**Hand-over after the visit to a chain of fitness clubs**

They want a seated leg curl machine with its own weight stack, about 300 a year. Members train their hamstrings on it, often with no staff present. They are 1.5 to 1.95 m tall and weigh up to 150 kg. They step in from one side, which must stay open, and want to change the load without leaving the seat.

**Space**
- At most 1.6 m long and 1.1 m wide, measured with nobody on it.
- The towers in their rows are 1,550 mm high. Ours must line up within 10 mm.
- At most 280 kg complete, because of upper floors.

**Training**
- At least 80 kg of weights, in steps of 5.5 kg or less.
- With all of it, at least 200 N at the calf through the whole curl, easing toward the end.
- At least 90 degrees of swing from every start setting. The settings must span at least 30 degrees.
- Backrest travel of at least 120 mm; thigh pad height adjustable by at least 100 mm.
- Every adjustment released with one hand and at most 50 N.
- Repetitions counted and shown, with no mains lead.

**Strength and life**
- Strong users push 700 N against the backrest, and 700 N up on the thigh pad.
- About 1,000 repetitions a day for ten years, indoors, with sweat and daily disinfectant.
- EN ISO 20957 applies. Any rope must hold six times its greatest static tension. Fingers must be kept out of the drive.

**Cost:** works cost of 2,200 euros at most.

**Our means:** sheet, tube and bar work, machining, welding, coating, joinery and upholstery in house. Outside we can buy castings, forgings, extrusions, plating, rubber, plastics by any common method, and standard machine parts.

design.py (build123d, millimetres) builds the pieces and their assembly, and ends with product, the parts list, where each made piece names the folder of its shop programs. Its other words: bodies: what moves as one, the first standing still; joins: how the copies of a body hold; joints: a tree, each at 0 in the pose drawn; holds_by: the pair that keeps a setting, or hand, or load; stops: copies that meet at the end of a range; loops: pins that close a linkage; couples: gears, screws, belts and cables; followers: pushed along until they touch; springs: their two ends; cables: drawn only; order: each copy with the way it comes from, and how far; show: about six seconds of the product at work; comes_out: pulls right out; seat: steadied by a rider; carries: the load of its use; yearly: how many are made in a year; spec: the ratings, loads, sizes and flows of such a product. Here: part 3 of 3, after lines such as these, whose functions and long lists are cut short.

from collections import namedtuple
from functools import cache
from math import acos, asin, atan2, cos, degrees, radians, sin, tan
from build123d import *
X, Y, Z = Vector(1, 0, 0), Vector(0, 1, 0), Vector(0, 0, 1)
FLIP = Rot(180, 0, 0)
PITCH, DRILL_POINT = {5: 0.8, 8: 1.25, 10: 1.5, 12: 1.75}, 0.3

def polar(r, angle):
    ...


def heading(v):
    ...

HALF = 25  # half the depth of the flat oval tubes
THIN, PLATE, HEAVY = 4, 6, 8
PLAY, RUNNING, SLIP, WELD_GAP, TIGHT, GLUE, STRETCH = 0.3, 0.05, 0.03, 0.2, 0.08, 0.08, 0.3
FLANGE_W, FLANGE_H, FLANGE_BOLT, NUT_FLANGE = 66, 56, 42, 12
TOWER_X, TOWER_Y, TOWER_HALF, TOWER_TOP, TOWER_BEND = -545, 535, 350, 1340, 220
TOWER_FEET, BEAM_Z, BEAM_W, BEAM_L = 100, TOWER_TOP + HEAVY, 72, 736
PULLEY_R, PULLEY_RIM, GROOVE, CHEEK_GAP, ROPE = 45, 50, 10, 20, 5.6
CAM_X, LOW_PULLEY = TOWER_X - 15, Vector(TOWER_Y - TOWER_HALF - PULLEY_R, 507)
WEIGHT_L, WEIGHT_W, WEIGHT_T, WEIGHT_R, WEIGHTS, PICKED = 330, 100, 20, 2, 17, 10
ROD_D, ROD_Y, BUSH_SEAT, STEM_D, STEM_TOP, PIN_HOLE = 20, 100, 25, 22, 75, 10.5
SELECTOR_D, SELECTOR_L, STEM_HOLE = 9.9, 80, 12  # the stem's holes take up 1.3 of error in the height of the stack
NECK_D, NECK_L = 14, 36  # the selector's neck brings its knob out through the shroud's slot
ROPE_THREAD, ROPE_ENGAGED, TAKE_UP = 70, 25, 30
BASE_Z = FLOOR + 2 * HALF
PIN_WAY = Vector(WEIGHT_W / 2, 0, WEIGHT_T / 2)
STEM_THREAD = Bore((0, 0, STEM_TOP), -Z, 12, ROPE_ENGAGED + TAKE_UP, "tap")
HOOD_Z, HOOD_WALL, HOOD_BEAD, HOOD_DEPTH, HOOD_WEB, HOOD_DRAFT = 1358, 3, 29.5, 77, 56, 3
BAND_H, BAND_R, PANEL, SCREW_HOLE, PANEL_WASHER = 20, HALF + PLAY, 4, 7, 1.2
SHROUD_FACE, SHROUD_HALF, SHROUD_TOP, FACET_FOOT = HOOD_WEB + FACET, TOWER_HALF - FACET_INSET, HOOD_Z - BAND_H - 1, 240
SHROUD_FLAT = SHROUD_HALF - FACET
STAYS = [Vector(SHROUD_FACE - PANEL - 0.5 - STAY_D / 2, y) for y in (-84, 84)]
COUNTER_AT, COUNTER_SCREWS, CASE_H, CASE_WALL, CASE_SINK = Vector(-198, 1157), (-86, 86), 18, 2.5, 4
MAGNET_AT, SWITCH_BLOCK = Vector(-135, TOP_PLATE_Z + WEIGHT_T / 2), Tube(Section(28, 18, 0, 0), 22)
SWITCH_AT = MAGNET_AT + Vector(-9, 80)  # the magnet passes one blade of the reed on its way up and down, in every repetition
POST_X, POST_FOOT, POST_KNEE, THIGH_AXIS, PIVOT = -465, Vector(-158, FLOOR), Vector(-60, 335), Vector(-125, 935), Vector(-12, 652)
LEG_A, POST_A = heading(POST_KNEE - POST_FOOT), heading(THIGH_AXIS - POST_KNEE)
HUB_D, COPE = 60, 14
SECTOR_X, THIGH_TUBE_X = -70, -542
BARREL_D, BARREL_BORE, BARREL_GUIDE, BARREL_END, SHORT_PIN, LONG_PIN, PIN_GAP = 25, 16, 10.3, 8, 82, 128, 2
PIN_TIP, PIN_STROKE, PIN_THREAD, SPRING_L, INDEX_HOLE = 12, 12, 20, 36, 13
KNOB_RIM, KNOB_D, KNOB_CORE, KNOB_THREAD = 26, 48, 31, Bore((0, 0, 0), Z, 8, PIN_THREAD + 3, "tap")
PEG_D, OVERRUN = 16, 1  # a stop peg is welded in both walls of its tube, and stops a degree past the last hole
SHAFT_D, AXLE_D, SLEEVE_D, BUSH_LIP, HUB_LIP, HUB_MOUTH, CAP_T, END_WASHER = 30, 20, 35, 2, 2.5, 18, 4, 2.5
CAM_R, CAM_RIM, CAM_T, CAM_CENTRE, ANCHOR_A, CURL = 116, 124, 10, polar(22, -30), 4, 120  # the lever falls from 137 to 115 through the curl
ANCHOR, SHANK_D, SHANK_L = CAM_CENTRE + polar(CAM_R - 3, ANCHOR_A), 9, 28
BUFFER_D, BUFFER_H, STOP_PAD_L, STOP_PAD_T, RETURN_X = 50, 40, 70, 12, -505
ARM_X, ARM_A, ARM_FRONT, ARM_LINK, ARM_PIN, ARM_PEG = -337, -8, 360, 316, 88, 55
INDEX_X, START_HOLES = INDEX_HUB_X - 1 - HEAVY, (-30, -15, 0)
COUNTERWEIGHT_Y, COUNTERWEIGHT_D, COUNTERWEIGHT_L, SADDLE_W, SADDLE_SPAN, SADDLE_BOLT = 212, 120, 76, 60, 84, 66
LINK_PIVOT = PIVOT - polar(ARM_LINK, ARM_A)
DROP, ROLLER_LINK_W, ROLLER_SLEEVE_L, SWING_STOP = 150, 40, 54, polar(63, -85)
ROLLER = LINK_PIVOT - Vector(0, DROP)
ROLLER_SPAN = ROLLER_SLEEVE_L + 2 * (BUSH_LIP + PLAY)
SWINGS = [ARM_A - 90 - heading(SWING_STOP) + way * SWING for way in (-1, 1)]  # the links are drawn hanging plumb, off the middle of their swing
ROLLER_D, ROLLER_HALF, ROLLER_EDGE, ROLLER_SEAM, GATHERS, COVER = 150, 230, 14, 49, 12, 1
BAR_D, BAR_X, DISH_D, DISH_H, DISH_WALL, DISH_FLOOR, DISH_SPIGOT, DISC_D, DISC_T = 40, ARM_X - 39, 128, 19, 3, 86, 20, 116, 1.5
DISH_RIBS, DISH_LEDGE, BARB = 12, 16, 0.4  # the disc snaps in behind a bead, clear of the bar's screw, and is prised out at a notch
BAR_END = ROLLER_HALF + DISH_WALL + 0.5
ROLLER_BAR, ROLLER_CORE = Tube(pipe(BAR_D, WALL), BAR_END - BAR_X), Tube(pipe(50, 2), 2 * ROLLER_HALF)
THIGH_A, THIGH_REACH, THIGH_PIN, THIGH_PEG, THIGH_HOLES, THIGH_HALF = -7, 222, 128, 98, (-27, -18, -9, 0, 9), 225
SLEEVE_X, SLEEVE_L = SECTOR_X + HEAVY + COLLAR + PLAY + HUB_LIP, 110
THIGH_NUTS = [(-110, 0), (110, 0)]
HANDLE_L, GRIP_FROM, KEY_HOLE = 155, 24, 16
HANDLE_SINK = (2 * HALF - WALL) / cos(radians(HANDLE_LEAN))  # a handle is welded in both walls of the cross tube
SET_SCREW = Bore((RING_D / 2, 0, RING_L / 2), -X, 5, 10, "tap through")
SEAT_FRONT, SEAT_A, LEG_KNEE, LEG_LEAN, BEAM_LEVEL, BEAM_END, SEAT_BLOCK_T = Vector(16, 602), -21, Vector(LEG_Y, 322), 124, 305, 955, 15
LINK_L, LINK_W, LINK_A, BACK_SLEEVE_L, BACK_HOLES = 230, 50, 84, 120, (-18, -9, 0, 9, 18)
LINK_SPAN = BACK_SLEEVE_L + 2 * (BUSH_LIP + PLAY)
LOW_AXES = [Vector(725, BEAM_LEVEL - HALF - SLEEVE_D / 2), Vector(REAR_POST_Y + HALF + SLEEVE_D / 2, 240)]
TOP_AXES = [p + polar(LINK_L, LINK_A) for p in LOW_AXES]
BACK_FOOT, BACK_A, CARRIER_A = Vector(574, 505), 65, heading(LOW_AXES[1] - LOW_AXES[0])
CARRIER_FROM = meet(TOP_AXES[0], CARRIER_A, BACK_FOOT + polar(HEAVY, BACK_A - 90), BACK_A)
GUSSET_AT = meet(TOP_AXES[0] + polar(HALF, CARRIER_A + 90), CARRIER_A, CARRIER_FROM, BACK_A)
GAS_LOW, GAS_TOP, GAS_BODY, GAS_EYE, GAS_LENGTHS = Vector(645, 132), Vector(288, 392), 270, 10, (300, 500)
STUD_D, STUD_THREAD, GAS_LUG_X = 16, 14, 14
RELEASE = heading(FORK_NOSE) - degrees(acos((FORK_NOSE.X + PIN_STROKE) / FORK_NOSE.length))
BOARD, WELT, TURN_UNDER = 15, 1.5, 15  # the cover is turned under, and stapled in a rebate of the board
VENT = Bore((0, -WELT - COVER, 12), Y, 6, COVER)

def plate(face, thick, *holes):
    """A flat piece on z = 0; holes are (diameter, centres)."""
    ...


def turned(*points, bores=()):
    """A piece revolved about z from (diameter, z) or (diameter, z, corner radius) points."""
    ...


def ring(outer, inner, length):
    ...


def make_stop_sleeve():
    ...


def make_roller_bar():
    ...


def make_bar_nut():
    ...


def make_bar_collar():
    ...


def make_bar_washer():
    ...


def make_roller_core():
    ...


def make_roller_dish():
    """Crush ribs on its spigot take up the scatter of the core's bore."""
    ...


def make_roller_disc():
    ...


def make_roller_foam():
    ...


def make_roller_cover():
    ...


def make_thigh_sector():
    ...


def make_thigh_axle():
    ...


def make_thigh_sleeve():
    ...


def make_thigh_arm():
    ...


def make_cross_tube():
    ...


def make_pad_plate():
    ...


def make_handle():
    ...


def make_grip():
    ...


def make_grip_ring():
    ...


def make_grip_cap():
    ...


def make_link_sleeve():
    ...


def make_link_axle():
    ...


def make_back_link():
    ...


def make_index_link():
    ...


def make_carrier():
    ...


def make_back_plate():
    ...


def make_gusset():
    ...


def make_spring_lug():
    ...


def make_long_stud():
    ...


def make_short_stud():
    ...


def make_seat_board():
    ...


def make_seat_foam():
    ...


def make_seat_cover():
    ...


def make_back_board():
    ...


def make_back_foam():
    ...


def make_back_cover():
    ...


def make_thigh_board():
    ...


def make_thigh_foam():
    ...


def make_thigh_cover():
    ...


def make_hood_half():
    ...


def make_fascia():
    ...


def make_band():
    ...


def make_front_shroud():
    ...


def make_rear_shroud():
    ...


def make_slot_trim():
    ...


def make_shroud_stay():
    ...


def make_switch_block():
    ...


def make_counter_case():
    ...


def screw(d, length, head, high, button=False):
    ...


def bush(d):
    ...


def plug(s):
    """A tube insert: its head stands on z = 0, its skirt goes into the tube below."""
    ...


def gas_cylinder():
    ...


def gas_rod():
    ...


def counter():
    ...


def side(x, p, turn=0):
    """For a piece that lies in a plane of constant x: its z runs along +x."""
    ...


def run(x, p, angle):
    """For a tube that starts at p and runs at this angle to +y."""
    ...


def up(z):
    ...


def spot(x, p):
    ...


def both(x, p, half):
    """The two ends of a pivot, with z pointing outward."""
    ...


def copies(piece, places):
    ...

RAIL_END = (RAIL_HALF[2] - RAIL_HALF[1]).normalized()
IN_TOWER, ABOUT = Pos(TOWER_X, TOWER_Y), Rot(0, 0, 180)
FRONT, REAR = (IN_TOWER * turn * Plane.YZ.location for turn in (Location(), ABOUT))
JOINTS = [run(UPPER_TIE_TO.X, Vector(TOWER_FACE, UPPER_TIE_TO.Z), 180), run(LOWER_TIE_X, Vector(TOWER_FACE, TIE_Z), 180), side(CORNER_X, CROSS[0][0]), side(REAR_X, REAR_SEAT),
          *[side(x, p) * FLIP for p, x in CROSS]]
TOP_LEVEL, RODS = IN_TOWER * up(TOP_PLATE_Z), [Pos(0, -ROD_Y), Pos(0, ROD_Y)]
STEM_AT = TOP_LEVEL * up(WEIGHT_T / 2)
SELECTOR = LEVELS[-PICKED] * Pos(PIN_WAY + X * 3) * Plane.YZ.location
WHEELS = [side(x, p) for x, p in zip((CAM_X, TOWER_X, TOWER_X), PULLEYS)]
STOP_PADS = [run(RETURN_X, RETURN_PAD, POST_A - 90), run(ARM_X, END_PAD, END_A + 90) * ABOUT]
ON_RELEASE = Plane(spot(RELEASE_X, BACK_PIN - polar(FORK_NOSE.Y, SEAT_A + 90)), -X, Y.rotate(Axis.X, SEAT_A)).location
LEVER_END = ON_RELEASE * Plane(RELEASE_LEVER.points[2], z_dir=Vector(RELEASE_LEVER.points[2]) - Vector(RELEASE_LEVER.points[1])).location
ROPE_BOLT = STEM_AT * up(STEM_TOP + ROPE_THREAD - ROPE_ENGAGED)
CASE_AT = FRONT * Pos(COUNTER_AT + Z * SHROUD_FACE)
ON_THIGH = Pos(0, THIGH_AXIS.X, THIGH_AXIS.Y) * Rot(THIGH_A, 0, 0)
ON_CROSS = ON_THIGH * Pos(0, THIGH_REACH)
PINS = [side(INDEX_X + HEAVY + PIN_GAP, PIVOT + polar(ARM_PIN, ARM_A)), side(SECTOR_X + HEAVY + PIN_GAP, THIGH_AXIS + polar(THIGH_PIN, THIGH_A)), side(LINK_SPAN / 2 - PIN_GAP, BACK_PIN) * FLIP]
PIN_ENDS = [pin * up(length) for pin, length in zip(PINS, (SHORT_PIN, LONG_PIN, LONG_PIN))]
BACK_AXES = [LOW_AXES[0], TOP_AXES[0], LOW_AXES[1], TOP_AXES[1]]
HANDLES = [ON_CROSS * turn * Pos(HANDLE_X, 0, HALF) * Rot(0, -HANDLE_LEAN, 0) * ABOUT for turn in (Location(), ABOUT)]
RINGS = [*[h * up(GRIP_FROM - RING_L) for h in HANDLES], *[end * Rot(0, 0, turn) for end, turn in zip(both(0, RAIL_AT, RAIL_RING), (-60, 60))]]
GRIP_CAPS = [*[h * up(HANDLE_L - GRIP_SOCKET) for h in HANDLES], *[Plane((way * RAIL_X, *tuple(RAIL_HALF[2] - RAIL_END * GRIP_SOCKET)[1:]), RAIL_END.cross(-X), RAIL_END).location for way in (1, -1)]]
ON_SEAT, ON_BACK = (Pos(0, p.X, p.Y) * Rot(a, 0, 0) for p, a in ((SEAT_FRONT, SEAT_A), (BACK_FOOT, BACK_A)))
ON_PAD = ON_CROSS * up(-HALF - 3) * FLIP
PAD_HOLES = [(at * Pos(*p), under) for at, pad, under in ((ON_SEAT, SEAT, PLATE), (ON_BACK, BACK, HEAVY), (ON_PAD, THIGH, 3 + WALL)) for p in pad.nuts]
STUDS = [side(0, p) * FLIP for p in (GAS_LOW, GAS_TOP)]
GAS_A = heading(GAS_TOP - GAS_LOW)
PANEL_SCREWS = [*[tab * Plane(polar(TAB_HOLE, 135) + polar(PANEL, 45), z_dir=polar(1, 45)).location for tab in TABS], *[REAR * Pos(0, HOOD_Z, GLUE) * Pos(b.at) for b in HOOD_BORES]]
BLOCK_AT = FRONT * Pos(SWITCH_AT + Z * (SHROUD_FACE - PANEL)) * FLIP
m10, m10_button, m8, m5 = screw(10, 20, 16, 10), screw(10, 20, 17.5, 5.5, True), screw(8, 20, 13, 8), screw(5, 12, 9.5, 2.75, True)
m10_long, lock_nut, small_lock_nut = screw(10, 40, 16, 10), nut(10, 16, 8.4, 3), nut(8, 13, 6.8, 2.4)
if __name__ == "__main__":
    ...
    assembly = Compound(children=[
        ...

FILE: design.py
        side(ARM_X - ROLLER_SPAN / 2, LINK_PIVOT + SWING_STOP) * make_stop_sleeve(),  # Stop sleeve
        side(ARM_X - ROLLER_SPAN / 2 - HEAVY, LINK_PIVOT + SWING_STOP) * FLIP * screw(10, 90, 17.5, 5.5, True),  # Stop bolt
        side(ARM_X + ROLLER_SPAN / 2 + HEAVY, LINK_PIVOT + SWING_STOP) * lock_nut,  # Stop nut

        side(BAR_X, ROLLER) * make_roller_bar(),  # Roller bar
        side(BAR_X, ROLLER) * FLIP * plug(ROLLER_BAR.section),  # Bar plug
        side(BAR_END - NUT_FLANGE, ROLLER) * make_bar_nut(),  # Bar nut
        side(-BAR_END - THIN, ROLLER) * make_bar_collar(),  # Bar collar
        side(BAR_END, ROLLER) * make_bar_washer(),  # Bar washer
        side(BAR_END + 3, ROLLER) * m10_button,  # Bar screw
        *copies(m10_button, both(ARM_X, LINK_PIVOT, ROLLER_SPAN / 2 + HEAVY)),  # Link screw
        side(-ROLLER_HALF, ROLLER) * make_roller_core(),  # Roller core
        side(0, ROLLER) * make_roller_foam(),  # Roller foam
        *copies(make_roller_cover(), [Pos(0, ROLLER.X, ROLLER.Y) * Rot(a + ROLLER_SEAM - 90, 0, 0) for a in (0, 180)]),  # Roller cover
        *copies(make_roller_dish(), both(0, ROLLER, ROLLER_HALF)),  # Roller dish
        side(ROLLER_HALF + DISH_LEDGE, ROLLER) * make_roller_disc(),  # Roller disc
        side(SECTOR_X, THIGH_AXIS) * make_thigh_sector(),  # Thigh sector
        side(SECTOR_X, THIGH_AXIS) * make_thigh_axle(),  # Thigh axle
        side(SLEEVE_X, THIGH_AXIS) * make_thigh_sleeve(),  # Thigh sleeve
        run(0, THIGH_AXIS + polar(COPE, THIGH_A), THIGH_A) * make_thigh_arm(),  # Thigh arm
        ON_CROSS * side(-THIGH_HALF, Vector()) * make_cross_tube(),  # Cross tube
        ON_PAD * up(-3) * make_pad_plate(),  # Pad plate
        *copies(make_handle(), [h * up(-HANDLE_SINK) for h in HANDLES]),  # Handle
        *copies(turned((0, -8), (KEY_HOLE + TIGHT, -8), (KEY_HOLE + TIGHT, 0), (20, 0), (19, 1.5), (0, 1.5)), [ON_CROSS * Pos(x, 0, HALF) for x, _ in THIGH_NUTS]),  # Hole plug
        *copies(make_grip(), [h * up(GRIP_FROM) for h in HANDLES]),  # Grip
        *copies(make_grip_ring(), RINGS),  # Grip ring
        *copies(make_grip_cap(), GRIP_CAPS),  # Grip cap
        *copies(turned((0, -5), (3.8, -5), (5, -4.4), (5, 0), (0, 0)), [r * Pos(SET_SCREW.at) * Plane.YZ.location for r in RINGS + GRIP_CAPS]),  # Set screw
        *copies(make_link_sleeve(), [side(-BACK_SLEEVE_L / 2, p) for p in BACK_AXES]),  # Link sleeve
        *copies(make_link_axle(), [side(-LINK_SPAN / 2, p) for p in BACK_AXES]),  # Link axle
        *copies(bush(AXLE_D), [end * FLIP for end in [*[e for p in BACK_AXES for e in both(0, p, BACK_SLEEVE_L / 2)], *both(ARM_X, LINK_PIVOT, ROLLER_SLEEVE_L / 2)]]),  # Link bush
        *copies(m10, [e for p in BACK_AXES for e in both(0, p, LINK_SPAN / 2 + HEAVY)]),  # Axle screw
        side(LINK_SPAN / 2, LOW_AXES[0]) * make_index_link(),  # Index link
        *copies(make_back_link(), [*[side(-LINK_SPAN / 2 - HEAVY, p) for p in LOW_AXES], side(LINK_SPAN / 2, LOW_AXES[1])]),  # Back link
        run(0, CARRIER_FROM, CARRIER_A) * make_carrier(),  # Carrier
        ON_BACK * up(-HEAVY) * make_back_plate(),  # Back plate
        side(-HEAVY / 2, GUSSET_AT) * make_gusset(),  # Gusset
        side(GAS_LUG_X, GAS_TOP) * make_spring_lug(),  # Spring lug
        STUDS[0] * make_long_stud(),  # Long stud
        STUDS[1] * make_short_stud(),  # Short stud
        *copies(ring(16, 8.4, 1.6), [s * up(GAS_EYE / 2 + PLAY) for s in STUDS]),  # Stud washer
        *copies(small_lock_nut, [s * up(GAS_EYE / 2 + PLAY + 1.6) for s in STUDS]),  # Stud nut
        run(0, GAS_LOW, GAS_A) * gas_cylinder(),  # Gas cylinder
        run(0, GAS_TOP, GAS_A + 180) * gas_rod(),  # Gas rod
        ON_SEAT * make_seat_board(),  # Seat board
        ON_SEAT * make_seat_foam(),  # Seat foam
        ON_SEAT * make_seat_cover(),  # Seat cover
        ON_SEAT * Plane(VENT.at, z_dir=-Y).location * turned((4.5, -COVER), (VENT.d, -COVER), (VENT.d, 0), (12, 0), (10, 1), (4.5, 1)),  # Seat vent
        ON_BACK * make_back_board(),  # Back board
        ON_BACK * make_back_foam(),  # Back foam
        ON_BACK * make_back_cover(),  # Back cover
        ON_PAD * make_thigh_board(),  # Thigh board
        ON_PAD * make_thigh_foam(),  # Thigh foam
        ON_PAD * make_thigh_cover(),  # Thigh cover
        *copies(turned((8, -12), (10, -12), (10, 0), (22, 0), (22, 1.5), (8, 1.5)), [at * up(BOARD) for at, _ in PAD_HOLES]),  # Tee nut
        *copies(m8, [at * up(-under) * FLIP for at, under in PAD_HOLES]),  # Pad screw
        FRONT * make_front_shroud(),  # Front shroud
        REAR * make_rear_shroud(),  # Rear shroud
        FRONT * up(SHROUD_FACE - 2 * PANEL) * make_slot_trim(),  # Slot trim
        *copies(make_shroud_stay(), [IN_TOWER * Pos(p) * up(BASE_Z + PLATE) for p in STAYS]),  # Shroud stay
        *copies(m8, [IN_TOWER * Pos(p) * end for end in (up(BASE_Z) * FLIP, up(BEAM_Z + PLATE)) for p in STAYS]),  # Stay screw
        *copies(make_hood_half(), [face * Pos(0, HOOD_Z, GLUE) for face in (FRONT, REAR)]),  # Hood half
        FRONT * Pos(0, HOOD_Z, HOOD_WEB + GLUE / 2) * make_fascia(),  # Fascia
        *copies(make_band(), [IN_TOWER * turn * Pos(0, -TOWER_HALF, HOOD_Z - GLUE - BAND_H / 2) for turn in (Location(), ABOUT)]),  # Band
        *copies(ring(15, 5.3, PANEL_WASHER), PANEL_SCREWS),  # Panel washer
        *copies(m5, [at * up(PANEL_WASHER) for at in PANEL_SCREWS]),  # Panel screw
        CASE_AT * make_counter_case(),  # Counter case
        CASE_AT * counter(),  # Counter
        *copies(screw(3.5, 13, 6.6, 2.9, True), [CASE_AT * Pos(0, y, -PANEL) * FLIP for y in COUNTER_SCREWS]),  # Case screw
        BLOCK_AT * make_switch_block(),  # Switch block
        BLOCK_AT * up(SWITCH_BLOCK.length) * plate(RectangleRounded(28, 14, 2), 8),  # Reed switch
        FRONT * Pos(MAGNET_AT + Z * WEIGHT_W / 2) * plate(Circle(7.5), 5),  # Count magnet
    ])

# ---- The product

def made(material, finish, names):
    return {n: {"folder": n.lower().replace(" ", "_"), "material": material, "finish": finish} for n in names.split(", ")}


def bought(names, what, finish=None, **more):
    return {n: {"bought": what, **({"finish": finish} if finish else {}), **more} for n in names.split(", ")}


def thread(male, d, z0, z1):
    return [{"male": male, "d": d, "pitch": PITCH[d], "from": [0, 0, z0], "to": [0, 0, z1]}]


STEEL, DARK, GREY, LIGHT, BLACK, RED = "mild steel S235", "#363a42 paint", "#48464c paint", "#737278 paint", "#1d1e22 plastic", "#b0202e plastic"
PIECES = {
    **made(STEEL, DARK, "Tower, Tower cap, Foot, Flange, Nut flange, Pulley guard, Shroud tab, Post leg, Post, Thigh tube, Upper tie, Lower tie, Front tie, Rear tie, Front stub, Rear stub, "
           "Leg, Leg head, Beam plate, Seat beam, Rear beam, Rear post, Post cap, Seat block, Seat plate, Handrail, Top beam, Top cheek, Housing lug, Bearing housing, Index plate, Cam core, Cam cheek, "
           "Stop rod, Back stop, Thigh sector, Thigh axle, Link sleeve, Index link, Back link, Carrier, Back plate, Gusset, Spring lug, Long stud, Short stud, "
           "Upper corner, Lower corner, Tower stub, Rod socket, Base plate, Stop bracket, Stop pad, Release lug, Release fork, Release lever, Shroud stay"),
    **made("structural steel S355", DARK, "Key hub"),
    **made(STEEL, GREY, "Arm, Arm hub, Arm stop, Saddle, Counterweight, Short barrel, Roller sleeve, Roller link, Link web"),
    **made(STEEL, LIGHT, "Roller bar, Bar nut, Bar collar, Thigh sleeve, Thigh arm, Thigh stop, Cross tube, Pad plate, Handle, Long barrel"),
    **made(STEEL, "black paint", "Weight plate, Top plate"),
    **made(STEEL, "blackened steel", "Pulley spacer"),
    **made(STEEL, "zinc steel", "Bearing spacer, Cam washer, End washer, Bar washer, Pin spool"),
    **made("steel C45", "zinc steel", "Main shaft, Stem, Link axle, Roller axle, Short plunger, Long plunger, Selector pin"),
    **made("steel C45", "chrome", "Guide rod"),
    **made("spring steel", "blackened steel", "Pin spring"),
    **made("aluminium 6061-T6", "polished aluminium", "Grip ring, Grip cap"),
    **made("aluminium 5052-H32", "aluminium", "Roller disc"),
    **made("rubber NR", "#26282c rubber", "Shoe, Bumper, Grip"),
    **made("PA6", BLACK, "Pulley, Plate bush, Roller dish"),
    **made("acetal (POM)", BLACK, "Guide bush, Stop sleeve"),
    **made("PA6", "#f2a818 plastic", "Knob"),
    **made("PVC", "grey plastic", "Roller core"),
    **made("ABS", "#3c3f47 plastic", "Hood half"),
    **made("ABS", RED, "Fascia, Band"),
    **made("ABS", BLACK, "Counter case"),
    **made("acrylic", "#38353a plastic", "Front shroud, Rear shroud, Slot trim, Switch block"),
    **made("plywood", "black paint", "Seat board, Back board, Thigh board"),
    **made("foam", "grey foam", "Seat foam, Back foam, Thigh foam, Roller foam"),
    **made("leather", "#26282e leather", "Seat cover, Back cover, Thigh cover, Roller cover"),  # cloth-backed vinyl, cut, sewn and pulled over the foam

    # screws that have no lock nut go in with medium thread locker, but for those of the covers, whose acrylic and ABS it would crack
    **bought("Flange screw, End screw, Axle screw", "ISO4762 M10x20", "blackened steel"),
    **bought("Beam screw, Stay screw, Saddle screw, Pad screw", "ISO4762 M8x20", "blackened steel"),
    **bought("Pulley bolt, Release bolt", "ISO4762 M10x40", "blackened steel"),
    **bought("Stop bolt", "ISO7380 M10x90", "blackened steel"),
    **bought("Bar screw, Link screw", "ISO7380 M10x20", "blackened steel"),
    **bought("Anchor screw", "ISO7380 M8x30", "blackened steel"),
    **bought("Panel screw, Bush screw", "ISO7380 M5x12", "blackened steel"),  # the panel screws come with a nylon patch, and go in dry
    **bought("Case screw", "TAPPING 3.5x13"),  # goes in dry
    **bought("Set screw", "ISO4026 M5x5"),
    **bought("Pulley nut, Stop nut, Release nut", "ISO7040 M10"),
    **bought("Anchor nut, Stud nut", "ISO7040 M8"),
    **bought("Rope nut", "ISO4032 M12"),
    **bought("Flange washer", "ISO7089 M10", "blackened steel"),
    **bought("Stud washer", "ISO7089 M8"),
    **bought("Panel washer", "large washer ISO 7093 M5", "blackened steel", material="steel"),
    **bought("Tee nut", "four-prong tee nut M8", "zinc steel", material="steel", threads=thread(False, 8, -12, 1.5)),  # drawn without the prongs that bite into the board
    **bought("Stem pin", "spring pin ISO 8752 10 x 90", "blackened steel", material="spring steel"),
    **bought("Keeper pin", "spring pin ISO 8752 6 x 28", "blackened steel", material="spring steel"),

    **bought("Key", "parallel key DIN 6885 A 8 x 7 x 40", "steel", material="steel"),
    **bought("Main outer ring, Main inner ring", "BEARING 6206"),
    **bought("Pulley outer ring, Pulley inner ring", "BEARING 6002"),
    **bought("Hub bush", "flanged sintered bronze bush ISO 2795 30 x 35 x 25", "bronze", material="sintered bronze"),
    **bought("Link bush", "flanged sintered bronze bush ISO 2795 20 x 24 x 20", "bronze", material="sintered bronze"),
    **bought("Round plug", "ribbed insert for 60 x 3 round tube", "#333238 plastic", material="LDPE"),
    **bought("Sleeve plug", "ribbed insert for 60 x 3 round tube, grey", "#66646a plastic", material="LDPE"),
    **bought("Bar plug", "ribbed insert for 40 x 3 round tube, grey", "#66646a plastic", material="LDPE"),
    **bought("Oval plug", "ribbed insert for 100 x 50 x 3 flat oval tube", "#333238 plastic", material="LDPE"),
    **bought("Beam plug", "ribbed insert for 120 x 50 x 3 flat oval tube", "#333238 plastic", material="LDPE"),
    **bought("Hole plug", "ribbed plug for a 16 mm hole", "#66646a plastic", material="LDPE"),
    **bought("Left rail grip, Right rail grip", "rubber grip sleeve 33 x 25, cut to length", "#1d1e22 rubber", material="rubber NBR"),
    **bought("Release grip", "closed rubber grip 26 x 100 for 16 mm tube", "#1d1e22 rubber", material="rubber NBR"),
    **bought("Stop rubber", "rubber buffer 50 x 40, 55 Shore A, on a steel M10 x 12 stud", "#26282c rubber", material="rubber NR", threads=thread(True, 10, 0, -STOP_PAD_T)),
    **bought("Seat vent", "upholstery vent eyelet 12 x 6", "blackened steel", material="steel"),  # drawn without its rolled rim
    **bought("Gas cylinder, Gas rod", "gas spring 6/15, 200 N, 200 stroke, 500 between 10 mm eyes", "black paint", material="steel"),
    # bolt and eye are the two ends of one rope, bought made up to length
    **bought("Rope bolt", "M12 threaded end, swaged on 5.6 mm jacketed steel rope (14 kN)", "zinc steel", material="steel", threads=thread(True, 12, 0, -ROPE_THREAD)),
    **bought("Rope eye", "8 mm eye, swaged on 5.6 mm jacketed steel rope (14 kN)", "zinc steel", material="steel"),
    **bought("Pin magnet", "ring magnet 20 x 10 x 3", "nickel", material="neodymium"),
    **bought("Count magnet", "MAGNET 15x5"),
    **bought("Counter", "LCD repetition counter with its own 3 V cell, one count to two closures of a contact", "#2c302e plastic", material="ABS", grams=70),
    **bought("Reed switch", "reed switch in a self-adhesive case 28 x 14 x 8, two-core lead", "black plastic", material="ABS", grams=10),
}
for name, *sizes in (("Short plunger", True, 8, SHORT_PIN + 2, SHORT_PIN + PIN_THREAD), ("Long plunger", True, 8, LONG_PIN + 2, LONG_PIN + PIN_THREAD), ("Selector pin", True, 8, NECK_L + 2, NECK_L + PIN_THREAD),
                     ("Knob", False, 8, 3, KNOB_THREAD.depth), ("Pin spool", False, 8, 3, KNOB_THREAD.depth), ("Stem", False, 12, STEM_TOP - STEM_THREAD.depth, STEM_TOP)):
    PIECES[name]["threads"] = thread(*sizes)


def each(text):
    """'Leg, Foot 2-3' gives Leg-1, Foot-2 and Foot-3."""
    names = []
    for item in text.split(", "):
        name, _, numbers = item.rpartition(" ") if item[-1].isdigit() else (item, "", "1")
        first, _, last = numbers.partition("-")
        names += [f"{name}-{k}" for k in range(int(first), int(last or first) + 1)]
    return names


def joined(how, *lines):
    """Each line is 'host: its guests'."""
    return [[*each(host), guest, how] for host, guests in (line.split(": ") for line in lines) for guest in each(guests)]


def put(text, way=Z, travel=200, **more):
    way = way.z_axis.direction if isinstance(way, Location) else way
    return {"put": [text] if text[0] == "@" else each(text), "from": list(way), "travel": travel, **more}


def group(name, first, *steps, way=Z, travel=200):
    """Builds a group aside and then puts it in."""
    return [{"group": name, "steps": [{"put": each(first)}, *flat(steps)]}, put("@" + name, way, travel)]


def flat(steps):
    return [s for step in steps for s in (step if isinstance(step, list) else [step])]


def toward(angle):
    return Y.rotate(Axis.X, angle)


def hinge(name, on, moves, at, travel=None, **more):
    return {"name": name, "type": "hinge", "on": on, "moves": moves, "at": at, "axis": [1, 0, 0], **({"range": list(travel)} if travel else {}), **more}


def ends(holes):
    return holes[0] - OVERRUN, holes[-1] + OVERRUN


def stop(joint, places, between):
    return [{"joint": joint, "at": at, "between": each(between)} for at in places]


def pad_steps(name, at, nuts):
    return f"{name} board", put(f"Tee nut {nuts}", at), put(f"{name} foam", at), put(f"{name} cover", at)


def pin_steps(k):
    return [put(f"Pin spring {k + 1}", PINS[k] * FLIP), put(PLUNGERS[k], PINS[k] * FLIP), put(PULLS[k], PINS[k], 40)]


def on_rail(text):
    return [{"put": [name], "along": "Handrail-1"} for name in each(text)]


def set_screws(*numbers):
    return [put(f"Set screw {k}", (RINGS + GRIP_CAPS)[k - 1].x_axis.direction, 20) for k in numbers]


def rope_on(body, wheel, r, way, *angles):
    """Points of the rope on a wheel, which it passes anticlockwise (1) or clockwise (-1)."""
    return [[body, list((wheel * Pos(polar(r, a))).position), spot(0, polar(1, a + 90 * way))] for a in angles]


def rope_at(curl):
    """The angle at which the rope leaves the cam, and its length from a mark on the cam to a mark under the low pulley."""
    to_pulley, radii = LOW_PULLEY - PIVOT - CAM_CENTRE.rotate(Axis.Z, curl), CAM_R + PULLEY_R
    leaves = heading(to_pulley) + degrees(acos(radii / to_pulley.length))
    return leaves, CAM_R * radians(curl) - radii * radians(leaves) + (to_pulley.length ** 2 - radii ** 2) ** 0.5


def weights(first, last):
    return [s for k in range(first, last + 1) for s in group(f"weight {k}", f"Weight plate {k}", put(f"Plate bush {2 * k - 1}-{2 * k}"), travel=1400)]


PIN_BODIES, PLUNGERS, BARRELS = ("arm pin", "thigh pin", "back pin"), ("Short plunger", "Long plunger 1", "Long plunger 2"), ("Short barrel", "Long barrel 1", "Long barrel 2")
PIN_HOSTS, PULLS, LOWEST = ("arm", "thigh", "frame"), ("Knob 1", "Knob 2", "Pin spool"), WEIGHTS - PICKED + 1
CAM_AT, ROPE_LEAVES = side(CAM_X, PIVOT + CAM_CENTRE), rope_at(0)[0]
WIND = (rope_at(CURL)[1] - rope_at(0)[1]) / CURL  # mm of rope a degree
REED, ROPE_END = (BLOCK_AT * Pos(-14, 0, SWITCH_BLOCK.length + 4)).position, (ROPE_BOLT * up(20)).position

product = {
    "name": "Seated leg curl machine",
    "yearly": 300,
    "pieces": PIECES,
    "bodies": {
        "frame": ["Tower-1"],
        "shaft": each("Main shaft, Key 1-2, Key hub 1-2, Index plate, Cam core, Cam cheek 1-2, Stop rod, Rope eye, Anchor screw, Anchor nut, Main inner ring 1-2, Bearing spacer, Cam washer, End washer 1, End screw 1-2"),
        "arm": each("Arm, Arm hub, Hub bush 1-2, Round plug 1, Oval plug 1, Saddle, Counterweight, Saddle screw 1-2, Arm stop, Short barrel, Pin spring 1, Roller sleeve, Link bush 9-10"),
        "hanger": each("Roller axle, Link screw 1-2, Roller link 1-2, Link web, Stop sleeve, Stop bolt, Stop nut, Roller bar, Bar plug, Bar nut, Bar collar, Bar washer, Bar screw"),
        "roller": each("Roller core, Roller foam, Roller cover 1-2, Roller dish 1-2, Roller disc"),
        "thigh": each("Thigh sleeve, Hub bush 3-4, Sleeve plug, Thigh arm, Cross tube, Oval plug 2-3, Pad plate, Handle 1-2, Grip 1-2, Grip ring 1-2, Grip cap 1-2, Set screw 1-2, Set screw 5-6, "
                      "Thigh stop, Long barrel 1, Pin spring 2, Thigh board, Thigh foam, Thigh cover, Tee nut 9-10, Pad screw 9-10, Hole plug 1-2"),
        **{body: each(f"{PLUNGERS[k]}, {PULLS[k]}") for k, body in enumerate(PIN_BODIES)},
        "release": each("Release lever, Release fork 1-2, Release grip, Release bolt, Release nut"),
        "front links": each("Index link, Back link 1, Link axle 1-2, Axle screw 1-4, Long stud, Stud washer 1, Stud nut 1"),
        "rear links": each("Back link 2-3, Link axle 3-4, Axle screw 5-8"),
        "backrest": each("Carrier, Back plate, Gusset, Link sleeve 2, Link sleeve 4, Link bush 3-4, Link bush 7-8, Oval plug 4, Back board, Back foam, Back cover, Tee nut 5-8, Pad screw 5-8"),
        "gas cylinder": ["Gas cylinder-1"],
        "gas rod": ["Gas rod-1"],
        "stack": each(f"Top plate, Guide bush 1-2, Bush screw 1-4, Stem, Stem pin, Rope nut, Rope bolt, Count magnet, Weight plate {LOWEST}-{WEIGHTS}, Plate bush {2 * LOWEST - 1}-{2 * WEIGHTS}"),
        "selector": each("Selector pin, Pin magnet, Knob 3"),
        **{f"pulley {k}": each(f"Pulley {k}, Pulley outer ring {k}") for k in (1, 2, 3)},
    },
    "joins": [
        # MIG welds
        *joined("weld", "Tower: Tower cap 1-2, Foot 1-2, Nut flange 1, Upper corner, Lower corner, Tower stub, Rod socket 1-2, Base plate, Pulley guard 1-2, Shroud tab 1-8", "Top beam: Top cheek 1-2",
                "Upper corner: Nut flange 2-3", "Lower corner: Nut flange 2-3", "Tower stub: Nut flange 4", "Stop bracket: Stop pad 2", "Release lever: Release fork 1-2",
                "Post leg: Foot 3, Post, Lower tie", "Post: Thigh tube, Upper tie, Housing lug 1-2, Stop pad 1, Stop bracket", "Bearing housing: Housing lug 1-2", "Thigh sector: Thigh tube, Thigh axle",
                "Upper tie: Flange 1", "Lower tie: Flange 2", "Front tie: Flange 3, Flange 5", "Rear tie: Flange 4, Flange 6", "Front stub: Leg, Nut flange 5", "Rear stub: Rear post, Nut flange 6",
                "Leg: Foot 4, Beam plate, Leg head", "Leg head: Seat plate 1", "Seat beam: Rear beam, Beam plate, Seat block, Handrail, Spring lug, Long barrel 2, Release lug", "Seat block: Seat plate 2", "Spring lug: Short stud",
                "Rear beam: Post cap, Link sleeve 1, Back stop", "Rear post: Foot 5, Post cap, Link sleeve 3", "Index link: Long stud", "Carrier: Back plate, Gusset, Link sleeve 2, Link sleeve 4", "Back plate: Gusset",
                "Key hub 1: Index plate", "Key hub 2: Cam cheek 1-2", "Cam core: Cam cheek 1-2", "Stop rod: Cam cheek 1-2", "Arm: Arm hub, Roller sleeve, Short barrel, Arm stop, Saddle",
                "Roller bar: Roller link 1-2, Bar nut, Bar collar", "Link web: Roller link 1-2", "Thigh arm: Thigh sleeve, Cross tube, Long barrel 1, Thigh stop", "Cross tube: Handle 1-2"),
        # shoes and grips are stretched on, and tee nuts are hammered in
        *joined("press", *[f"Foot {k}: Shoe {k}" for k in range(1, 6)],
                *[f"Link sleeve {k}: Link bush {2 * k - 1}-{2 * k}" for k in (1, 2, 3, 4)],
                "Top plate: Stem pin", "Bearing housing: Main outer ring 1-2", "Release lever: Release grip", "Roller core: Roller dish 1-2",
                *[f"Pulley guard {k}: Keeper pin 1-2" for k in (1, 2)], *[f"Top cheek {k}: Keeper pin 3-6" for k in (1, 2)],
                *[f"Pulley inner ring {k}: Pulley spacer {2 * k - 1}-{2 * k}" for k in (1, 2, 3)],
                "Arm hub: Hub bush 1-2, Round plug 1", "Thigh sleeve: Hub bush 3-4, Sleeve plug", "Roller sleeve: Link bush 9-10", "Thigh tube: Round plug 2", "Roller bar: Bar plug",
                "Arm: Oval plug 1", "Cross tube: Oval plug 2-3, Hole plug 1-2", "Rear beam: Beam plug", "Carrier: Oval plug 4",
                "Handle 1: Grip 1", "Handle 2: Grip 2", "Handrail: Left rail grip, Right rail grip", "Seat board: Tee nut 1-4", "Back board: Tee nut 5-8", "Thigh board: Tee nut 9-10"),
        # the pads' covers are stapled to the backs of their boards, and the roller's cover is drawn in under its dishes
        *joined("glue", *[f"{pad} board: {pad} foam, {pad} cover" for pad in ("Seat", "Back", "Thigh")], "Roller foam: Roller core, Roller cover 1-2",
                "Hood half 1: Hood half 2, Fascia, Band 1-2", "Front shroud: Slot trim, Switch block", "Switch block: Reed switch", "Selector pin: Pin magnet", "Top plate: Count magnet"),
        *joined("overmould", *[f"Pulley {k}: Pulley outer ring {k}" for k in (1, 2, 3)]),
        *joined("snap", "Roller dish 1: Roller disc"),
        *joined("crimp", "Seat cover: Seat vent"),
        *joined("sew", "Roller cover 1: Roller cover 2"),
        *joined("rests", "Base plate: Bumper 1-2", "Weight plate 1: Bumper 1-2", f"Top plate: Weight plate {WEIGHTS}", *[f"Weight plate {k + 1}: Weight plate {k}" for k in range(1, WEIGHTS) if k + 1 != LOWEST],
                *[f"Plate bush {k}: Weight plate {(k + 1) // 2}" for k in range(1, 2 * WEIGHTS + 1)]),
    ],
    "joints": [
        # the legs drive the curl and the stack brings it back; the range is that from the top start hole
        # from the other holes the arm meets the same buffer after 105 and 90 degrees
        hinge("curl", "frame", "shaft", spot(POST_X, PIVOT), (0, CURL), after={"start": START_HOLES[0]}, holds_by="hand"),
        hinge("start", "shaft", "arm", spot(ARM_X, PIVOT), ends(START_HOLES), after={"arm pin": PIN_STROKE}, holds_by=each("Short plunger, Index plate")),
        hinge("swing", "arm", "hanger", spot(ARM_X, LINK_PIVOT), SWINGS, holds_by="load"),
        hinge("roll", "hanger", "roller", spot(0, ROLLER)),
        hinge("thigh", "frame", "thigh", spot(0, THIGH_AXIS), ends(THIGH_HOLES), after={"thigh pin": PIN_STROKE}, holds_by=each("Long plunger 1, Thigh sector")),
        hinge("back", "frame", "front links", spot(0, LOW_AXES[0]), ends(BACK_HOLES), after={"release": RELEASE}, holds_by=each("Long plunger 2, Index link")),
        hinge("release", "frame", "release", list(ON_RELEASE.position), (0, RELEASE), axis=list(toward(SEAT_A + 180)), holds_by="hand"),
        hinge("carrier", "front links", "backrest", spot(0, TOP_AXES[0])),
        hinge("rear links", "frame", "rear links", spot(0, LOW_AXES[1])),
        hinge("gas eye", "front links", "gas cylinder", spot(0, GAS_LOW)),
        {"name": "gas", "type": "slide", "on": "gas cylinder", "moves": "gas rod", "at": spot(0, GAS_LOW + polar(GAS_BODY, GAS_A)), "axis": list(toward(GAS_A)), "range": [length - (GAS_TOP - GAS_LOW).length for length in GAS_LENGTHS]},
        *[{"name": body, "type": "slide", "on": host, "moves": body, "at": list(pin.position), "axis": list(pin.z_axis.direction), "range": [0, PIN_STROKE]} for body, host, pin in zip(PIN_BODIES, PIN_HOSTS, PINS)],
        # the selector pin goes into any plate, and the stack is that plate with all above it; here it is the tenth
        {"name": "selector", "type": "slide", "on": "stack", "moves": "selector", "at": list(SELECTOR.position), "axis": [1, 0, 0], "range": [0, SELECTOR_L], "comes_out": True, "holds_by": each(f"Pin magnet, Weight plate {LOWEST}")},
        {"name": "lift", "type": "slide", "on": "frame", "moves": "stack", "at": list(STEM_AT.position), "axis": [0, 0, 1], "range": [0, WIND * CURL]},
        *[hinge(f"pulley {k}", "frame", f"pulley {k}", list(w.position)) for k, w in enumerate(WHEELS, 1)],
    ],
    "stops": [
        *stop("curl", [CURL], "Arm, Stop rubber 2"), *stop("start", ends(START_HOLES), "Arm stop, Index plate"), *stop("swing", SWINGS, "Stop sleeve, Arm"),
        *stop("thigh", ends(THIGH_HOLES), "Thigh stop, Thigh sector"), *stop("back", ends(BACK_HOLES), "Back stop, Index link"),
        *[s for joint in ("curl", "lift") for s in stop(joint, [0], f"Weight plate {LOWEST - 1}-{LOWEST}")], *stop("selector", [0], f"Pin magnet, Weight plate {LOWEST}"),
        *[s for k, body in enumerate(PIN_BODIES) for s in stop(body, [0], f"{PULLS[k]}, {BARRELS[k]}") + stop(body, [PIN_STROKE], f"{PLUNGERS[k]}, {BARRELS[k]}")],
        *stop("release", [0], "Release fork 1, Long barrel 2"),  # the pin's own stop ends the lever's stroke
    ],
    "followers": [{"joint": "back pin", "between": each("Pin spool, Release fork 1"), "toward": -1}],
    "loops": [{"between": ["rear links", "backrest"], "at": spot(0, TOP_AXES[1]), "axis": [1, 0, 0]}, {"between": ["gas rod", "frame"], "at": spot(0, GAS_TOP), "axis": [1, 0, 0]}],
    # the ratio is a mean: the eccentric cam winds 2.4 mm a degree at first and 2.0 at the end
    "couples": [{"follows": "lift", "drive": "curl", "ratio": WIND, "cable": True}],
    "springs": [{"copy": f"Pin spring-{k + 1}", "from": [PIN_HOSTS[k], list((end * up(-BARREL_END)).position)], "to": [PIN_BODIES[k], list((end * up(-BARREL_END - SPRING_L)).position)]} for k, end in enumerate(PIN_ENDS)],
    "cables": [
        {"d": ROPE, "finish": "black plastic", "through": [
            *rope_on("shaft", CAM_AT, CAM_R, -1, ANCHOR_A - degrees(SHANK_L / CAM_R)), *rope_on("frame", CAM_AT, CAM_R, -1, ROPE_LEAVES), *rope_on("frame", WHEELS[0], PULLEY_R, 1, ROPE_LEAVES + 180, 270, 360),
            *rope_on("frame", WHEELS[1], PULLEY_R, -1, 180, 90), *rope_on("frame", WHEELS[2], PULLEY_R, -1, 90, 0), ["stack", list(ROPE_END), [0, 0, -1]]]},
        # the selector pin's tether
        {"d": 3, "finish": "black plastic", "through": [["stack", list((TOP_LEVEL * Pos(PIN_WAY - Y * 30)).position), [1, 0, -2]], ["selector", list((SELECTOR * Pos(-NECK_D / 2, 0, 8)).position), [0, 1, -3]]]},
        # the two cores from the counter to its reed switch
        *[{"d": 2, "finish": "black rubber", "through": [
            ["frame", list((CASE_AT * Pos(-33, d - 66, 1.5)).position), [0, -1, -1]], ["frame", list((CASE_AT * Pos(-61, d - 84, 1.5)).position), [0, -1, 0]],
            ["frame", list((FRONT * Pos(-SHROUD_FLAT - 3, 1072 + d, SHROUD_FACE)).position), [-1, -1, 0.3]], ["frame", list((FRONT * Pos(-SHROUD_HALF - 2.5, 1098 + d, HOOD_WEB)).position), [-1, 0, 0]],
            ["frame", list((FRONT * Pos(d - 270, 1000, 50)).position), [0, 0, -1]], ["frame", list((FRONT * Pos(d - 250, SWITCH_AT.Y + 100, 70)).position), [0, 0, -1]], ["frame", list(REED + Z * d), [0, 1, 0]]]} for d in (-1, 1)],
    ],
    # all weldments are welded, then reamed or bored, and coated before anything is fitted to them; here each is built where it is first needed
    # two are bored part-way, while they still fit the mill: the bearing housing with its lugs before it goes on the post, and the thigh sleeve on its arm before the cross tube goes on
    "order": flat([
        # the tower and its stack
        {"put": ["Tower-1"]}, put("Tower cap 1-2"), put("Foot 1-2", -Z), put("Rod socket 1-2"), put("Base plate"), put("Upper corner, Lower corner, Tower stub", X),
        *[put(f"Nut flange {k + 1}", JOINTS[k]) for k in range(4)], put("Pulley guard 1-2", -Y), put("Shroud tab 1-4", X), put("Shroud tab 5-8", -X),
        put("Shoe 1-2", -Z), put("Shroud stay 1-2", X), put("Stay screw 1-2", -Z, 30), put("Guide rod 1-2", Z, 1400), put("Bumper 1-2", Z, 1400), weights(1, WEIGHTS),
        group("top plate", "Top plate", put("Guide bush 1-2"), put("Bush screw 1-4"), put("Stem", Z, 400), put("Stem pin", X), put("Count magnet", X), travel=1400),
        group("top beam", "Top beam", put("Top cheek 1-2")), put("Beam screw 1-6, Stay screw 3-4"),
        # the post, with shaft and cam
        group("post", "Post", put("Post leg", toward(LEG_A + 180)), put("Foot 3", -Z), put("Upper tie, Lower tie", Y), put("Flange 1-2", Y),
              group("housing", "Bearing housing", put("Housing lug 1", toward(POST_A)), put("Housing lug 2", toward(POST_A + 180)), way=toward(POST_A - 90)),
              put("Stop pad 1", STOP_PADS[0]), group("bracket", "Stop bracket", put("Stop pad 2", STOP_PADS[1]), way=Y),
              group("thigh tube", "Thigh sector", put("Thigh axle", X), put("Thigh tube", -X)),
              put("Shoe 3", -Z), put("Round plug 2", -X), *[put(f"Stop rubber {k}", pad, 20) for k, pad in enumerate(STOP_PADS, 1)],
              put("Main outer ring 1, Main inner ring 1", -X), put("Bearing spacer", X), put("Main outer ring 2, Main inner ring 2", X),
              group("shaft", "Main shaft", put("Key 2", Y), group("index", "Index plate", put("Key hub 1", -X), way=-X, travel=300), way=X, travel=300), put("Key 1", Y, 30),
              group("cam", "Cam core", put("Cam cheek 1", X), put("Cam cheek 2", -X), put("Key hub 2, Stop rod", -X), way=-X),
              put("Cam washer", -X), put("End screw 1", -X), way=toward(165), travel=400),
        put("Flange washer 1-2", JOINTS[0], 30), put("Flange screw 1-2", JOINTS[0], 30), put("Flange washer 3-4", JOINTS[1], 30), put("Flange screw 3-4", JOINTS[1], 30),

        # the rope is threaded eye first, from the stack to the cam, before the pulleys go in
        put("Rope nut", Z, 30), put("Rope bolt", Z, 70), put("Rope eye", toward(45), 40), put("Anchor screw", X, 300), put("Anchor nut", -X),
        # a pulley comes from the mould with its bearing in it
        *[group(f"pulley {k}", f"Pulley outer ring {k}, Pulley inner ring {k}", put(f"Pulley {k}", X), put(f"Pulley spacer {2 * k - 1}", X), put(f"Pulley spacer {2 * k}", -X), way=way, travel=110)
          for k, way in ((1, toward(205)), (2, Z), (3, Z))],
        put("Pulley bolt 1-3", X, 300), put("Pulley nut 1-3", -X), put("Keeper pin 1-6", -X),

        # the arm and roller
        group("arm", "Arm", put("Arm hub, Roller sleeve, Short barrel", X), put("Arm stop", -X), put("Saddle", toward(ARM_A)),
              put("Hub bush 1, Link bush 9", X), put("Hub bush 2, Link bush 10", -X), put("Oval plug 1", toward(ARM_A + 180)), pin_steps(0), put("Roller axle", X),
              put("Counterweight", toward(ARM_A)), put("Saddle screw 1", toward(ARM_A + 180 - SADDLE_BOLT)), put("Saddle screw 2", toward(ARM_A + 180 + SADDLE_BOLT)),
              group("hanger", "Roller bar", put("Roller link 1-2"), put("Link web", Y), put("Bar collar", X, 700), put("Bar nut", X), put("Bar plug", -X), way=-Z),
              put("Link screw 1", X), put("Link screw 2", -X), put("Stop sleeve", toward(ARM_A + 180)), put("Stop bolt", -X), put("Stop nut", X), way=X, travel=400),
        put("End washer 1", X), put("End screw 2", X), put("Round plug 1", X),
        group("roller", "Roller core", put("Roller foam", X, 500), put("Roller cover 1", toward(ROLLER_SEAM)), put("Roller cover 2", toward(ROLLER_SEAM + 180)), put("Roller dish 1", X), put("Roller dish 2", -X), way=X, travel=600),
        put("Bar washer", X), put("Bar screw", X), put("Roller disc", X),
        # the seat frame and backrest
        group("front tie", "Front tie", put("Flange 3", -X), put("Flange 5", X), way=X, travel=500), group("rear tie", "Rear tie", put("Flange 4", -X), put("Flange 6", X), way=X, travel=500),
        put("Flange washer 5-8", X, 30), put("Flange screw 5-8", X, 30),
        group("seat frame", "Seat beam", put("Beam plate", -Y), put("Long barrel 2", X), put("Release lug", -Z), put("Rear beam", Y), put("Back stop", X), put("Link sleeve 1", -Z, 30),
              # the two rings slide on from the rail's ends after coating, just ahead of the grips
              group("handrail", "Handrail", on_rail("Grip ring 3, Grip ring 4"), way=-Z), group("lug", "Spring lug", put("Short stud", X), way=-Z),
              group("leg", "Leg", put("Leg head"), put("Foot 4", -Z), put("Front stub", -X), put("Nut flange 5", -X), way=-Y), put("Seat block, Seat plate 1", ON_SEAT), put("Seat plate 2", ON_SEAT),
              group("rear post", "Rear post", put("Foot 5", -Z), put("Post cap"), put("Rear stub", -X), put("Nut flange 6", -X), put("Link sleeve 3", Y), way=-Z),
              put("Shoe 4-5", -Z), put("Beam plug", Y), put("Link bush 1, Link bush 5", X), put("Link bush 2, Link bush 6", -X), pin_steps(2), put("Link axle 1, Link axle 3", X),
              group("release", "Release lever", put("Release fork 1", ON_RELEASE), put("Release fork 2", ON_RELEASE * FLIP), put("Release grip", LEVER_END), way=ON_SEAT),
              put("Release bolt", ON_RELEASE * FLIP, 50), put("Release nut", ON_RELEASE, 25),
              group("carrier", "Carrier", put("Link sleeve 2, Link sleeve 4", X), put("Back plate", ON_BACK), put("Gusset", toward(30)),
                    put("Link bush 3, Link bush 7", X), put("Link bush 4, Link bush 8", -X), put("Oval plug 4", toward(CARRIER_A)), put("Link axle 2, Link axle 4", X), put("Back link 1-2", -X), put("Axle screw 4, Axle screw 8", -X), way=-X, travel=30),
              group("index link", "Index link", put("Long stud", X), way=X), put("Back link 3", X), put("Axle screw 1, Axle screw 3, Axle screw 5, Axle screw 7", X), put("Axle screw 2, Axle screw 6", -X),
              put("Gas cylinder, Gas rod", -X, 30), put("Stud washer 1-2", -X, 30), put("Stud nut 1-2", -X, 30),
              on_rail("Left rail grip, Right rail grip"), put("Grip cap 3-4", RAIL_END), set_screws(3, 4, 7, 8),
              group("seat", *pad_steps("Seat", ON_SEAT, "1-4"), put("Seat vent", toward(SEAT_A + 180)), way=ON_SEAT), put("Pad screw 1-4", ON_SEAT * FLIP, 40),
              group("back pad", *pad_steps("Back", ON_BACK, "5-8"), way=ON_BACK), put("Pad screw 5-8", ON_BACK * FLIP, 40), way=X, travel=700),
        put("Flange washer 9-12", -X, 30), put("Flange screw 9-12", -X, 30),
        # the thigh restraint
        group("thigh carrier", "Thigh arm", put("Long barrel 1", X), put("Thigh stop", -X), put("Thigh sleeve", toward(THIGH_A + 180)), put("Cross tube", toward(THIGH_A)), *[put(f"Handle {k}", h) for k, h in enumerate(HANDLES, 1)],
              put("Hub bush 3, Oval plug 2", X), put("Hub bush 4, Oval plug 3", -X), pin_steps(1),
              *[put(f"{name} {k}", h) for k, h in enumerate(HANDLES, 1) for name in ("Grip ring", "Grip", "Grip cap")], set_screws(1, 2, 5, 6),
              put("Pad plate", ON_PAD), group("thigh pad", *pad_steps("Thigh", ON_PAD, "9-10"), way=ON_PAD), put("Pad screw 9-10", ON_THIGH), put("Hole plug 1-2", ON_THIGH), way=X, travel=600),
        put("End washer 2", X), put("End screw 3", X), put("Sleeve plug", X),
        # the covers
        group("front shroud", "Front shroud", put("Slot trim, Switch block", -X), put("Reed switch", -X), put("Counter", X), put("Counter case", X), put("Case screw 1-2", -X), travel=1500), put("Rear shroud", -X),
        group("hood", "Hood half 1", put("Hood half 2", -X), put("Band 1-2", -Z), put("Fascia", X), travel=300),
        *[put(f"Panel {part} {k}", at, 20) for k, at in enumerate(PANEL_SCREWS, 1) for part in ("washer", "screw")],
        group("selector", "Selector pin", put("Pin magnet", -X), put("Knob 3", X), way=X, travel=150),
    ]),
    "show": [
        {"move": {"arm pin": PIN_STROKE, "thigh pin": PIN_STROKE, "release": RELEASE}, "seconds": 0.4},
        {"move": {"start": START_HOLES[0], "thigh": THIGH_HOLES[1], "back": BACK_HOLES[-1]}, "seconds": 1},
        {"move": {"arm pin": 0, "thigh pin": 0, "release": 0}, "seconds": 0.4},
        *[{"move": {"curl": angle, **{f"pulley {k}": way * degrees(angle * WIND / PULLEY_R) for k, way in ((1, -1), (2, 1), (3, 1))}}, "seconds": 1.2} for angle in (CURL, 0, CURL, 0)],
    ],
    "carries": [{"on": ["Seat cover-1"], "newtons": 1500}],
    "seat": "Seat cover-1",
    "spec": {
        "size": [1350, 950, 1550], "grams": 250000,
        "work": [{"drive": "curl", "by": "foot", "out": "lift", "travel": 270, "newtons": 880}],
        "loads": [{"on": "Roller cover-1", "newtons": 400, "way": [0, 0, -1]}, {"on": "Back cover-1", "newtons": 700, "way": list(toward(BACK_A - 90))},
                  {"on": "Thigh cover-1", "newtons": 700, "way": [0, 0, 1]}, {"on": "Left rail grip-1", "newtons": 500, "way": [0, 0, 1]}, {"joint": "curl", "newton_metres": 120}],
    },
}
